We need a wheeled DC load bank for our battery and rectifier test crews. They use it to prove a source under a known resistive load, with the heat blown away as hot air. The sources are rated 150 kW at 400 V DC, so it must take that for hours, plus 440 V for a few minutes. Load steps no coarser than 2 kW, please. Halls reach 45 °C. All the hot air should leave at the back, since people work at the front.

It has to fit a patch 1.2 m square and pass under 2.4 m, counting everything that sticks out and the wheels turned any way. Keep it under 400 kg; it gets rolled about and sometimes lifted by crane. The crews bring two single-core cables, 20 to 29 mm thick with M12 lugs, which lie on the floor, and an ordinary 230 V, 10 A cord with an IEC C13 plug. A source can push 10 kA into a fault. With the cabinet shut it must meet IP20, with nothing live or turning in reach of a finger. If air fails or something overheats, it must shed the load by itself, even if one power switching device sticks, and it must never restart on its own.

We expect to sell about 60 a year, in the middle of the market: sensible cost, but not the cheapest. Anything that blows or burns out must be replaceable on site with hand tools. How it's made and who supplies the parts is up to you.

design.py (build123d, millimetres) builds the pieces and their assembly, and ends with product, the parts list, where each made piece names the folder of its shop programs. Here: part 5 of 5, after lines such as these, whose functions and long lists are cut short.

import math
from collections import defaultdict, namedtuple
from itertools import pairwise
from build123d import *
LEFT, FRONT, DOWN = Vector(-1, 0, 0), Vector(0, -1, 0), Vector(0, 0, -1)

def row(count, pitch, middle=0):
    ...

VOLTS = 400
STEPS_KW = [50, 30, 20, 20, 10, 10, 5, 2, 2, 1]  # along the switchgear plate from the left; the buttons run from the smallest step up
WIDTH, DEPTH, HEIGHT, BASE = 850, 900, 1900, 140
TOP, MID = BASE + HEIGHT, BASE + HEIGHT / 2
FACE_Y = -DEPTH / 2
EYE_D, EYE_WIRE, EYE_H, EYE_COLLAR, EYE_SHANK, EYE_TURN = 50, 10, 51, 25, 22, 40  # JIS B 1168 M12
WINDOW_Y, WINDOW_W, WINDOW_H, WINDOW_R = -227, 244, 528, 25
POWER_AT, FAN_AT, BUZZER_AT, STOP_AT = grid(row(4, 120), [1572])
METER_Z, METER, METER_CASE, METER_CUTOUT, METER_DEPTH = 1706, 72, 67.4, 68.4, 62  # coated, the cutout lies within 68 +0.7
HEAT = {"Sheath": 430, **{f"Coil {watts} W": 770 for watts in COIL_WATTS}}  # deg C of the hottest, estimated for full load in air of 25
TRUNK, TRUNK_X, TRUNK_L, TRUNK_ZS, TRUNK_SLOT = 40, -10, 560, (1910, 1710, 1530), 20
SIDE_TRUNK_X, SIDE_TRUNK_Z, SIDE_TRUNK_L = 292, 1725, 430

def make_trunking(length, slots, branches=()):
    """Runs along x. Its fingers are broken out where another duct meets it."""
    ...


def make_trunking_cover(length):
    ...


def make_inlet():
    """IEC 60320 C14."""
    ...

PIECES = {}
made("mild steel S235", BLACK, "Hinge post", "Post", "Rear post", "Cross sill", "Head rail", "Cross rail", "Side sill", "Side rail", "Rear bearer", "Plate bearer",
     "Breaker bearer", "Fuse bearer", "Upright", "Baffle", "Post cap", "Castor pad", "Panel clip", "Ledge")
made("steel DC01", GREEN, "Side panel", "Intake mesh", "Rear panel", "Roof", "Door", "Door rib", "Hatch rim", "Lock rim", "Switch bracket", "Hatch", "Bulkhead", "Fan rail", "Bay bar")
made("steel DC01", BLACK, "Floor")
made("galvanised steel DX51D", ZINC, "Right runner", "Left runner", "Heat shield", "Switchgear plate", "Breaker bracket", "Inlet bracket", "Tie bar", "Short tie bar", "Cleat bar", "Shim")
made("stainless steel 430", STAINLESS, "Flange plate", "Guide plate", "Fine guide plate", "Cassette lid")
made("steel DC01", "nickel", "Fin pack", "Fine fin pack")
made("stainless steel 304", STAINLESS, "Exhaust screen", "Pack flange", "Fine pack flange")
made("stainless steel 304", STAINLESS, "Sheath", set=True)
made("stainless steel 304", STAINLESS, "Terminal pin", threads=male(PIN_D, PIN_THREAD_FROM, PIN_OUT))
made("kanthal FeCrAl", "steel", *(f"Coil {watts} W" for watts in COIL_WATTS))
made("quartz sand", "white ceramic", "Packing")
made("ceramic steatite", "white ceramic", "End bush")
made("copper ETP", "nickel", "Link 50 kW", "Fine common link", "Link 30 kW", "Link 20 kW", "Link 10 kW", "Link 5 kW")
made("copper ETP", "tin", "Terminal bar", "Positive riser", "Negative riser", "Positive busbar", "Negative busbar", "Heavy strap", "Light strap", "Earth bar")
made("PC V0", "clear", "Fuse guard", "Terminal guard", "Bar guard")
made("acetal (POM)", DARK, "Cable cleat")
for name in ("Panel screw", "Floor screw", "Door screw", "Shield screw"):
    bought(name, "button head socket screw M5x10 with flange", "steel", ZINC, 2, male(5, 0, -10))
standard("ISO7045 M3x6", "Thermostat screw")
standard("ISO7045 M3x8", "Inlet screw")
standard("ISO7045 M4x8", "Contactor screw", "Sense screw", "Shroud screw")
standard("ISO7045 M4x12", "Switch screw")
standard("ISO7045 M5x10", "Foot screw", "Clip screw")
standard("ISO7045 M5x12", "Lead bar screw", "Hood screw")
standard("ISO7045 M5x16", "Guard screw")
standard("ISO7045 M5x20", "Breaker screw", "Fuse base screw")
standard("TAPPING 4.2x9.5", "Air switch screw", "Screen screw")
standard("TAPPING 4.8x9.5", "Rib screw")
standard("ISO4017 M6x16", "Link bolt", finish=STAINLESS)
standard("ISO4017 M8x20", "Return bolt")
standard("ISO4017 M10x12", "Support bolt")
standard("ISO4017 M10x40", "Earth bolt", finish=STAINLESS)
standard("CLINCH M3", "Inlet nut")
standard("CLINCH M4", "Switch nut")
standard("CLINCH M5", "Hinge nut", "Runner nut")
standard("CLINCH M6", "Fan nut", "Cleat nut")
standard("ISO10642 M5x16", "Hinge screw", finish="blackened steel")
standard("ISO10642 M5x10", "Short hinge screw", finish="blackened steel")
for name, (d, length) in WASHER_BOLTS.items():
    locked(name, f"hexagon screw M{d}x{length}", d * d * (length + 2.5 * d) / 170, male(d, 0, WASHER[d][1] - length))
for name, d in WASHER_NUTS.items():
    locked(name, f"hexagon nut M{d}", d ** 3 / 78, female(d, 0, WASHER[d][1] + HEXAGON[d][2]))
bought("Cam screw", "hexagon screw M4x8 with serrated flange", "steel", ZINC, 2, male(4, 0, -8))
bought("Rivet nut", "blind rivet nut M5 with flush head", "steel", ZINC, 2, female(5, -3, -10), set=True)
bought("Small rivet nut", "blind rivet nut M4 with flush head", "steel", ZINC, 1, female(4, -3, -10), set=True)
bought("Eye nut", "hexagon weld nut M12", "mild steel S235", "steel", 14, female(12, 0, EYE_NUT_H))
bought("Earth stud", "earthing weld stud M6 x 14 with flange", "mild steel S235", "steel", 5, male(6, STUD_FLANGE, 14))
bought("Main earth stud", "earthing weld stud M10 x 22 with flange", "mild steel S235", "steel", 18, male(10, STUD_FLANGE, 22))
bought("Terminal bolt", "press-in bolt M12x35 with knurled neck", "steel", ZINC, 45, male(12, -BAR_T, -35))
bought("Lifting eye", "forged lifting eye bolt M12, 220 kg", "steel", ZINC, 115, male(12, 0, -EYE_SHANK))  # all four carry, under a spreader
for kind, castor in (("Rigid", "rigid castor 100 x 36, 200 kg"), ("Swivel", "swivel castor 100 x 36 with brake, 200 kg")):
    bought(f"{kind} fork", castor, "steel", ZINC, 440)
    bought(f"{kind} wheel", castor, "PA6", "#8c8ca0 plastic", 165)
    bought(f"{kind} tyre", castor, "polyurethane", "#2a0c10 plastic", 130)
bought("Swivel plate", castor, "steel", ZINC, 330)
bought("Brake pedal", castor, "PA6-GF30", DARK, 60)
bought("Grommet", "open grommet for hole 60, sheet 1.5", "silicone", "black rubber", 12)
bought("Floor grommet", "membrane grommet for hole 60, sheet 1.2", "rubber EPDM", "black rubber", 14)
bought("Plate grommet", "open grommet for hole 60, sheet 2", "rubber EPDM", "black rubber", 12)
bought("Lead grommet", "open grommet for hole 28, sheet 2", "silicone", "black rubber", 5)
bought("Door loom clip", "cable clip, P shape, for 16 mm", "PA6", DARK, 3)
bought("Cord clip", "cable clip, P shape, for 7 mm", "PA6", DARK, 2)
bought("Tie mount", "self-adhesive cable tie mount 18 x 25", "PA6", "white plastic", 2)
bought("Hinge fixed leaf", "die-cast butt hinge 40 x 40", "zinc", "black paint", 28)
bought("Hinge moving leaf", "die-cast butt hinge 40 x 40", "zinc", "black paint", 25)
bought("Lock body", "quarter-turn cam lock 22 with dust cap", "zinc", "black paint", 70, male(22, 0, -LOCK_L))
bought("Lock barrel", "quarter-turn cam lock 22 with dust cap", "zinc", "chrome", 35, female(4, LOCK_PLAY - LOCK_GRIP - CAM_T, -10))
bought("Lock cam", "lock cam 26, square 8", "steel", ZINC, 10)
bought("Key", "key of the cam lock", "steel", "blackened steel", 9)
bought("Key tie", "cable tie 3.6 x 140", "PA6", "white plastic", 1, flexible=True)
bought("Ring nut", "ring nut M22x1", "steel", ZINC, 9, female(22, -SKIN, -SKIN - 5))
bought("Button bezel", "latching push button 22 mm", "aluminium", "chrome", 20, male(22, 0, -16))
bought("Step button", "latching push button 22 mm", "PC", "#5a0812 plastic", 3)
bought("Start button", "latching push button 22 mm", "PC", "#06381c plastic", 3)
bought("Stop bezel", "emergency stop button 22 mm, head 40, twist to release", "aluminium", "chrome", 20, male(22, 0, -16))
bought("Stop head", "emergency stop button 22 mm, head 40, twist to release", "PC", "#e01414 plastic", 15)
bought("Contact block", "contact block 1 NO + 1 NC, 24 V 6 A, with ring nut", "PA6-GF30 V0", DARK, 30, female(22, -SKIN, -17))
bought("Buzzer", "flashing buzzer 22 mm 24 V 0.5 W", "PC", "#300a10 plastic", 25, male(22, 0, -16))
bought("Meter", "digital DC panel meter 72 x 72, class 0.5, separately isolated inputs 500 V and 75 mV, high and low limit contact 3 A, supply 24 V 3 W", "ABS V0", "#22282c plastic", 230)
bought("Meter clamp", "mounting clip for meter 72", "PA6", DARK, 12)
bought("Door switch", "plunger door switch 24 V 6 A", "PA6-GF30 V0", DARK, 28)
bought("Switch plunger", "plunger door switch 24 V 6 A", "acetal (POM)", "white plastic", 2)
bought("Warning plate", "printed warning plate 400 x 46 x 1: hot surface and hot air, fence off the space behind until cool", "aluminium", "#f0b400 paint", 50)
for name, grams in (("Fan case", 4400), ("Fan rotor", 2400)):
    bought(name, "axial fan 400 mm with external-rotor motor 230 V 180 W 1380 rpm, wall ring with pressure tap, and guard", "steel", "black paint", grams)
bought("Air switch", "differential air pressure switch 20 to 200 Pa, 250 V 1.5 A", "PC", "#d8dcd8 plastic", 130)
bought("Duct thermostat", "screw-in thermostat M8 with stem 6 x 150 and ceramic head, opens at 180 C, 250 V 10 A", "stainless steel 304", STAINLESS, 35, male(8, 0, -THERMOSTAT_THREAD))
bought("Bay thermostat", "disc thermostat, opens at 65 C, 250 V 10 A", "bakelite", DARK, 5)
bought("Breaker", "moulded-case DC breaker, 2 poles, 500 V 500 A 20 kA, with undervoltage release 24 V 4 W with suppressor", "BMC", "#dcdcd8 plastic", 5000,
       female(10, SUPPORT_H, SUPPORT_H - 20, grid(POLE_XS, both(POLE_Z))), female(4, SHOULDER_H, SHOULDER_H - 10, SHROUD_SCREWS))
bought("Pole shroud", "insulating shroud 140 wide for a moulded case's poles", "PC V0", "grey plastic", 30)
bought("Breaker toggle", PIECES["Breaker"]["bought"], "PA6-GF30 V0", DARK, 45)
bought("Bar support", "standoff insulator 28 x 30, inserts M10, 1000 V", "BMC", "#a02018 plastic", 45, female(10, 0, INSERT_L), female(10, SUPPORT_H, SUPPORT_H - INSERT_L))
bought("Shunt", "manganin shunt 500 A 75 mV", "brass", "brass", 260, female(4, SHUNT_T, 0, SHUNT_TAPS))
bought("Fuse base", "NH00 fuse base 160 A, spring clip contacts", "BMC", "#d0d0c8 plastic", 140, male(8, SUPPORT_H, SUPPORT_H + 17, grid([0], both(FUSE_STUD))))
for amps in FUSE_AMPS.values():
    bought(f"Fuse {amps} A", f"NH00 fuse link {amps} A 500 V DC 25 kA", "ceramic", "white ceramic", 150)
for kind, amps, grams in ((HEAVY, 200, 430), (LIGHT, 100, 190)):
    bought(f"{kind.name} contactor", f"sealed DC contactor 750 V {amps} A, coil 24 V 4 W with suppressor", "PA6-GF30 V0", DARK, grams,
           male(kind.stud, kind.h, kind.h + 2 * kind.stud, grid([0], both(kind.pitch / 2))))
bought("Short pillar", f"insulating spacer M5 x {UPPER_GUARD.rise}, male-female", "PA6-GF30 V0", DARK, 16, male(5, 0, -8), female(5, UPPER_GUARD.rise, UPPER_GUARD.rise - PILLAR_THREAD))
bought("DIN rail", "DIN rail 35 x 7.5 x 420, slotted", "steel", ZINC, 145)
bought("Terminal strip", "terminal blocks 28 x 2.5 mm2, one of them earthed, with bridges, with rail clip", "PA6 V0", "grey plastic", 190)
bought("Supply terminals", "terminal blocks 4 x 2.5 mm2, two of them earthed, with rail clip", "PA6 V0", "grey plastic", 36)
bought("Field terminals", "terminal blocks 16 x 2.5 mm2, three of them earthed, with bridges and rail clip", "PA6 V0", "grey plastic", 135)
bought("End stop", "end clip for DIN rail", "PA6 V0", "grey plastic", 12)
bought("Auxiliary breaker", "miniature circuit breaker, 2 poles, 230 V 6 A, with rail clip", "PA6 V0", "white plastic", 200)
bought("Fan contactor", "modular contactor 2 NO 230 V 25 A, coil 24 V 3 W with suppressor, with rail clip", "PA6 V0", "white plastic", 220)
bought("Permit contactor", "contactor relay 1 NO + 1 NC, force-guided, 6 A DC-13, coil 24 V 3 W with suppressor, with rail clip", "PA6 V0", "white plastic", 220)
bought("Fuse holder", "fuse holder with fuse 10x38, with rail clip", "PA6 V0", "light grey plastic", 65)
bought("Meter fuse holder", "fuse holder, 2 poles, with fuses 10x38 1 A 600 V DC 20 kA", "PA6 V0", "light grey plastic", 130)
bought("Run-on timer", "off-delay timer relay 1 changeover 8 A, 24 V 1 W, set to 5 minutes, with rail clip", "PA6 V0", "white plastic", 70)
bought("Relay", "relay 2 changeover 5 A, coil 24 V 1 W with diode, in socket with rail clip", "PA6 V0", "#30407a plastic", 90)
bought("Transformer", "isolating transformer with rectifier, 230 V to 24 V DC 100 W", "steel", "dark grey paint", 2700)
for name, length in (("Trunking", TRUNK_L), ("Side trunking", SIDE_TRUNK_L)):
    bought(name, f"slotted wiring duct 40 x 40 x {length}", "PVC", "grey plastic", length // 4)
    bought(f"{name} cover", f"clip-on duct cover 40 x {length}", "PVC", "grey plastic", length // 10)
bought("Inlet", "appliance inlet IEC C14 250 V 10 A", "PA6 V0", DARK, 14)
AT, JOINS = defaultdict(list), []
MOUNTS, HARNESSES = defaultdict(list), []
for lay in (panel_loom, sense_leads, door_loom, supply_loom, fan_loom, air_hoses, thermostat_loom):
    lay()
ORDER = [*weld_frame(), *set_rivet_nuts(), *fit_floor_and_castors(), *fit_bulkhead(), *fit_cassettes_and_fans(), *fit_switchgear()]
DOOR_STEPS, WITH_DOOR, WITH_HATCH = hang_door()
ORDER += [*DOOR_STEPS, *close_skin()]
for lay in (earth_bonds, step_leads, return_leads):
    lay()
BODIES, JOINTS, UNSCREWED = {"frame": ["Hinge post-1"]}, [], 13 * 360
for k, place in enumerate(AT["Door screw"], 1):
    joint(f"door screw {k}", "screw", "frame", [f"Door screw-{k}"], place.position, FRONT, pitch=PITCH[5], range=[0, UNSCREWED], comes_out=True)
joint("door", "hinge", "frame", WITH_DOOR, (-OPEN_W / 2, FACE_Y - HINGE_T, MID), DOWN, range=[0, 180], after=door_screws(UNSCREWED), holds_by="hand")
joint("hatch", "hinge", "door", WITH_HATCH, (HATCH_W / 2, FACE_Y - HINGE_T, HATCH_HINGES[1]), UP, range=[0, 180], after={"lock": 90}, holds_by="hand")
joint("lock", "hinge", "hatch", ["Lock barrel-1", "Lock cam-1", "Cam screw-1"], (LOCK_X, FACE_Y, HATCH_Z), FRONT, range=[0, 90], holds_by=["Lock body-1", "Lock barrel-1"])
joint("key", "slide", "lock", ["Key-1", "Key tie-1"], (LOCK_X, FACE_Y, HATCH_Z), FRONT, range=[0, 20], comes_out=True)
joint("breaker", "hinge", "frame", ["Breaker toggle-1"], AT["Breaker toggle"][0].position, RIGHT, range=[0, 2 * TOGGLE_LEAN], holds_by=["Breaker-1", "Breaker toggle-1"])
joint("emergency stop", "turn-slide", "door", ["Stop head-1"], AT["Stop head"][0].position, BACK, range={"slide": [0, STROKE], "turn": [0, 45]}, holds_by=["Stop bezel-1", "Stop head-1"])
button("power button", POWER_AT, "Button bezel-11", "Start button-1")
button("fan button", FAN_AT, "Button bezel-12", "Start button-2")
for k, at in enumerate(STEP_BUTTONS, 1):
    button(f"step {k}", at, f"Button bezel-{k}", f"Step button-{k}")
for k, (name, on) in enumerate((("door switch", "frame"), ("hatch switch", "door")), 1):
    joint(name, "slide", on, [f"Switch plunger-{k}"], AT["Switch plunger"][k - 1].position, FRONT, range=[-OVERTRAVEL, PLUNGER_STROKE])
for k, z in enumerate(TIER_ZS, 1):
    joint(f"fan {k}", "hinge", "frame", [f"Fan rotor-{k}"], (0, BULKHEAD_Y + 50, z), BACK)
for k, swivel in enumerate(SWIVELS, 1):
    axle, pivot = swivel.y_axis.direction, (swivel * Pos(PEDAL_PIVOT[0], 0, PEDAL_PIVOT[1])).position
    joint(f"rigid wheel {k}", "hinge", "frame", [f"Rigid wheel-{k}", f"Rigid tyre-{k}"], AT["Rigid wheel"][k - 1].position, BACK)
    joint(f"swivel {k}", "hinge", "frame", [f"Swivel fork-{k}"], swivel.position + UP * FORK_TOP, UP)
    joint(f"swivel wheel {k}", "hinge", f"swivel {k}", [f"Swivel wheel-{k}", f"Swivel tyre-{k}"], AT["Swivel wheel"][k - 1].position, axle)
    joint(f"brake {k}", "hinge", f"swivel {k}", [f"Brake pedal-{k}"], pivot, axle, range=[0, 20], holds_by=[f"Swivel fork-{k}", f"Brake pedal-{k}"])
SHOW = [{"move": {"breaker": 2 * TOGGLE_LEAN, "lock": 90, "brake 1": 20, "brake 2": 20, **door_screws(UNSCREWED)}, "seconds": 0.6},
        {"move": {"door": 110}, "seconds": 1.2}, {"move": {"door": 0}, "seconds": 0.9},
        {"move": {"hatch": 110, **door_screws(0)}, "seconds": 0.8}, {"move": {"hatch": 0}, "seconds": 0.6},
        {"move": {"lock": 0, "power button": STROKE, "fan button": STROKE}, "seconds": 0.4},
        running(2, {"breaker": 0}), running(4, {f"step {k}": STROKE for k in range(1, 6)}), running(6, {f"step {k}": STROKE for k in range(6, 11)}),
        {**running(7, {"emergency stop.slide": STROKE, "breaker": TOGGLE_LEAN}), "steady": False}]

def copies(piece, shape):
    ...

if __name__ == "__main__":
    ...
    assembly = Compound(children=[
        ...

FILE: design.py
        *copies("Side trunking", make_trunking(SIDE_TRUNK_L, row(21, TRUNK_SLOT), [z - SIDE_TRUNK_Z for z in TRUNK_ZS])),  # Side trunking
        *copies("Side trunking cover", make_trunking_cover(SIDE_TRUNK_L)),  # Side trunking cover
        *copies("Inlet", make_inlet()),  # Inlet
    ])
    product = {
        "name": "DC resistive load bank 150 kW 400 V", "yearly": 60,
        "pieces": PIECES, "bodies": BODIES, "joins": JOINS, "joints": JOINTS, "harnesses": HARNESSES, "order": ORDER, "show": SHOW,
        # The door shuts on its three clips and the hatch on its three rims; one of each is named
        "stops": [{"joint": "door", "at": 0, "between": ["Door-1", "Panel clip-2"]}, {"joint": "door", "at": 180, "between": ["Hinge moving leaf-2", "Hinge fixed leaf-2"]},
                  {"joint": "hatch", "at": 0, "between": ["Hatch-1", "Lock rim-1"]}, {"joint": "hatch", "at": 180, "between": ["Hinge moving leaf-5", "Hinge fixed leaf-5"]}],
        "followers": [{"joint": "door switch", "between": ["Switch plunger-1", "Door-1"], "toward": 1}, {"joint": "hatch switch", "between": ["Switch plunger-2", "Hatch-1"], "toward": 1}],
        "drives": [{"joint": f"fan {k}", "by": [f"Fan case-{k}", f"Fan rotor-{k}"], "rated": 0.75, "peak": 1.1, "speed": 1380 * 6, "brake": False} for k in (1, 2, 3)],  # 110 W at the shaft
        "spec": {"size": [None, None, TOP + EYE_H], "grams": 300000,
                 "volts": VOLTS, "amps": 1000 * sum(STEPS_KW) / VOLTS, "watts": 1000 * sum(STEPS_KW), "watts_lost": 1000 * sum(STEPS_KW), "hz": 0, "ka": 10, "cooling": "AF", "ip": "IP20",
                 "hot": {f"{piece}-{k + 1}": heat for piece, heat in HEAT.items() for k in range(len(AT[piece]))},
                 "flows": [{"of": "air", "bar": 0.001, "in": [WIDTH / 2 - 10, WINDOW_Y, MID], "out": [0, DEPTH / 2 - 20, MID]}],
                 "mates": [["Terminal bar-1", "bar end 40"], ["Terminal bar-2", "bar end 40"], ["Terminal bolt-1", "stud M12"], ["Terminal bolt-2", "stud M12"],
                           ["Earth bolt-1", "stud M10"], ["Fuse base-1", "NH00 base"], ["Fuse 160 A-1", "NH00 fuse"], ["DIN rail-1", "DIN rail"], ["Auxiliary breaker-1", "DIN foot"],
                           ["Door-1", "22 mm hole", [POWER_AT[0], FACE_Y, POWER_AT[1]], FRONT], ["Door-1", "cutout 72", [0, FACE_Y, METER_Z], FRONT]],
                 "swap": {"pull": FRONT, "grip": "Fuse 160 A-1", "live": False, "tools": True}},
    }
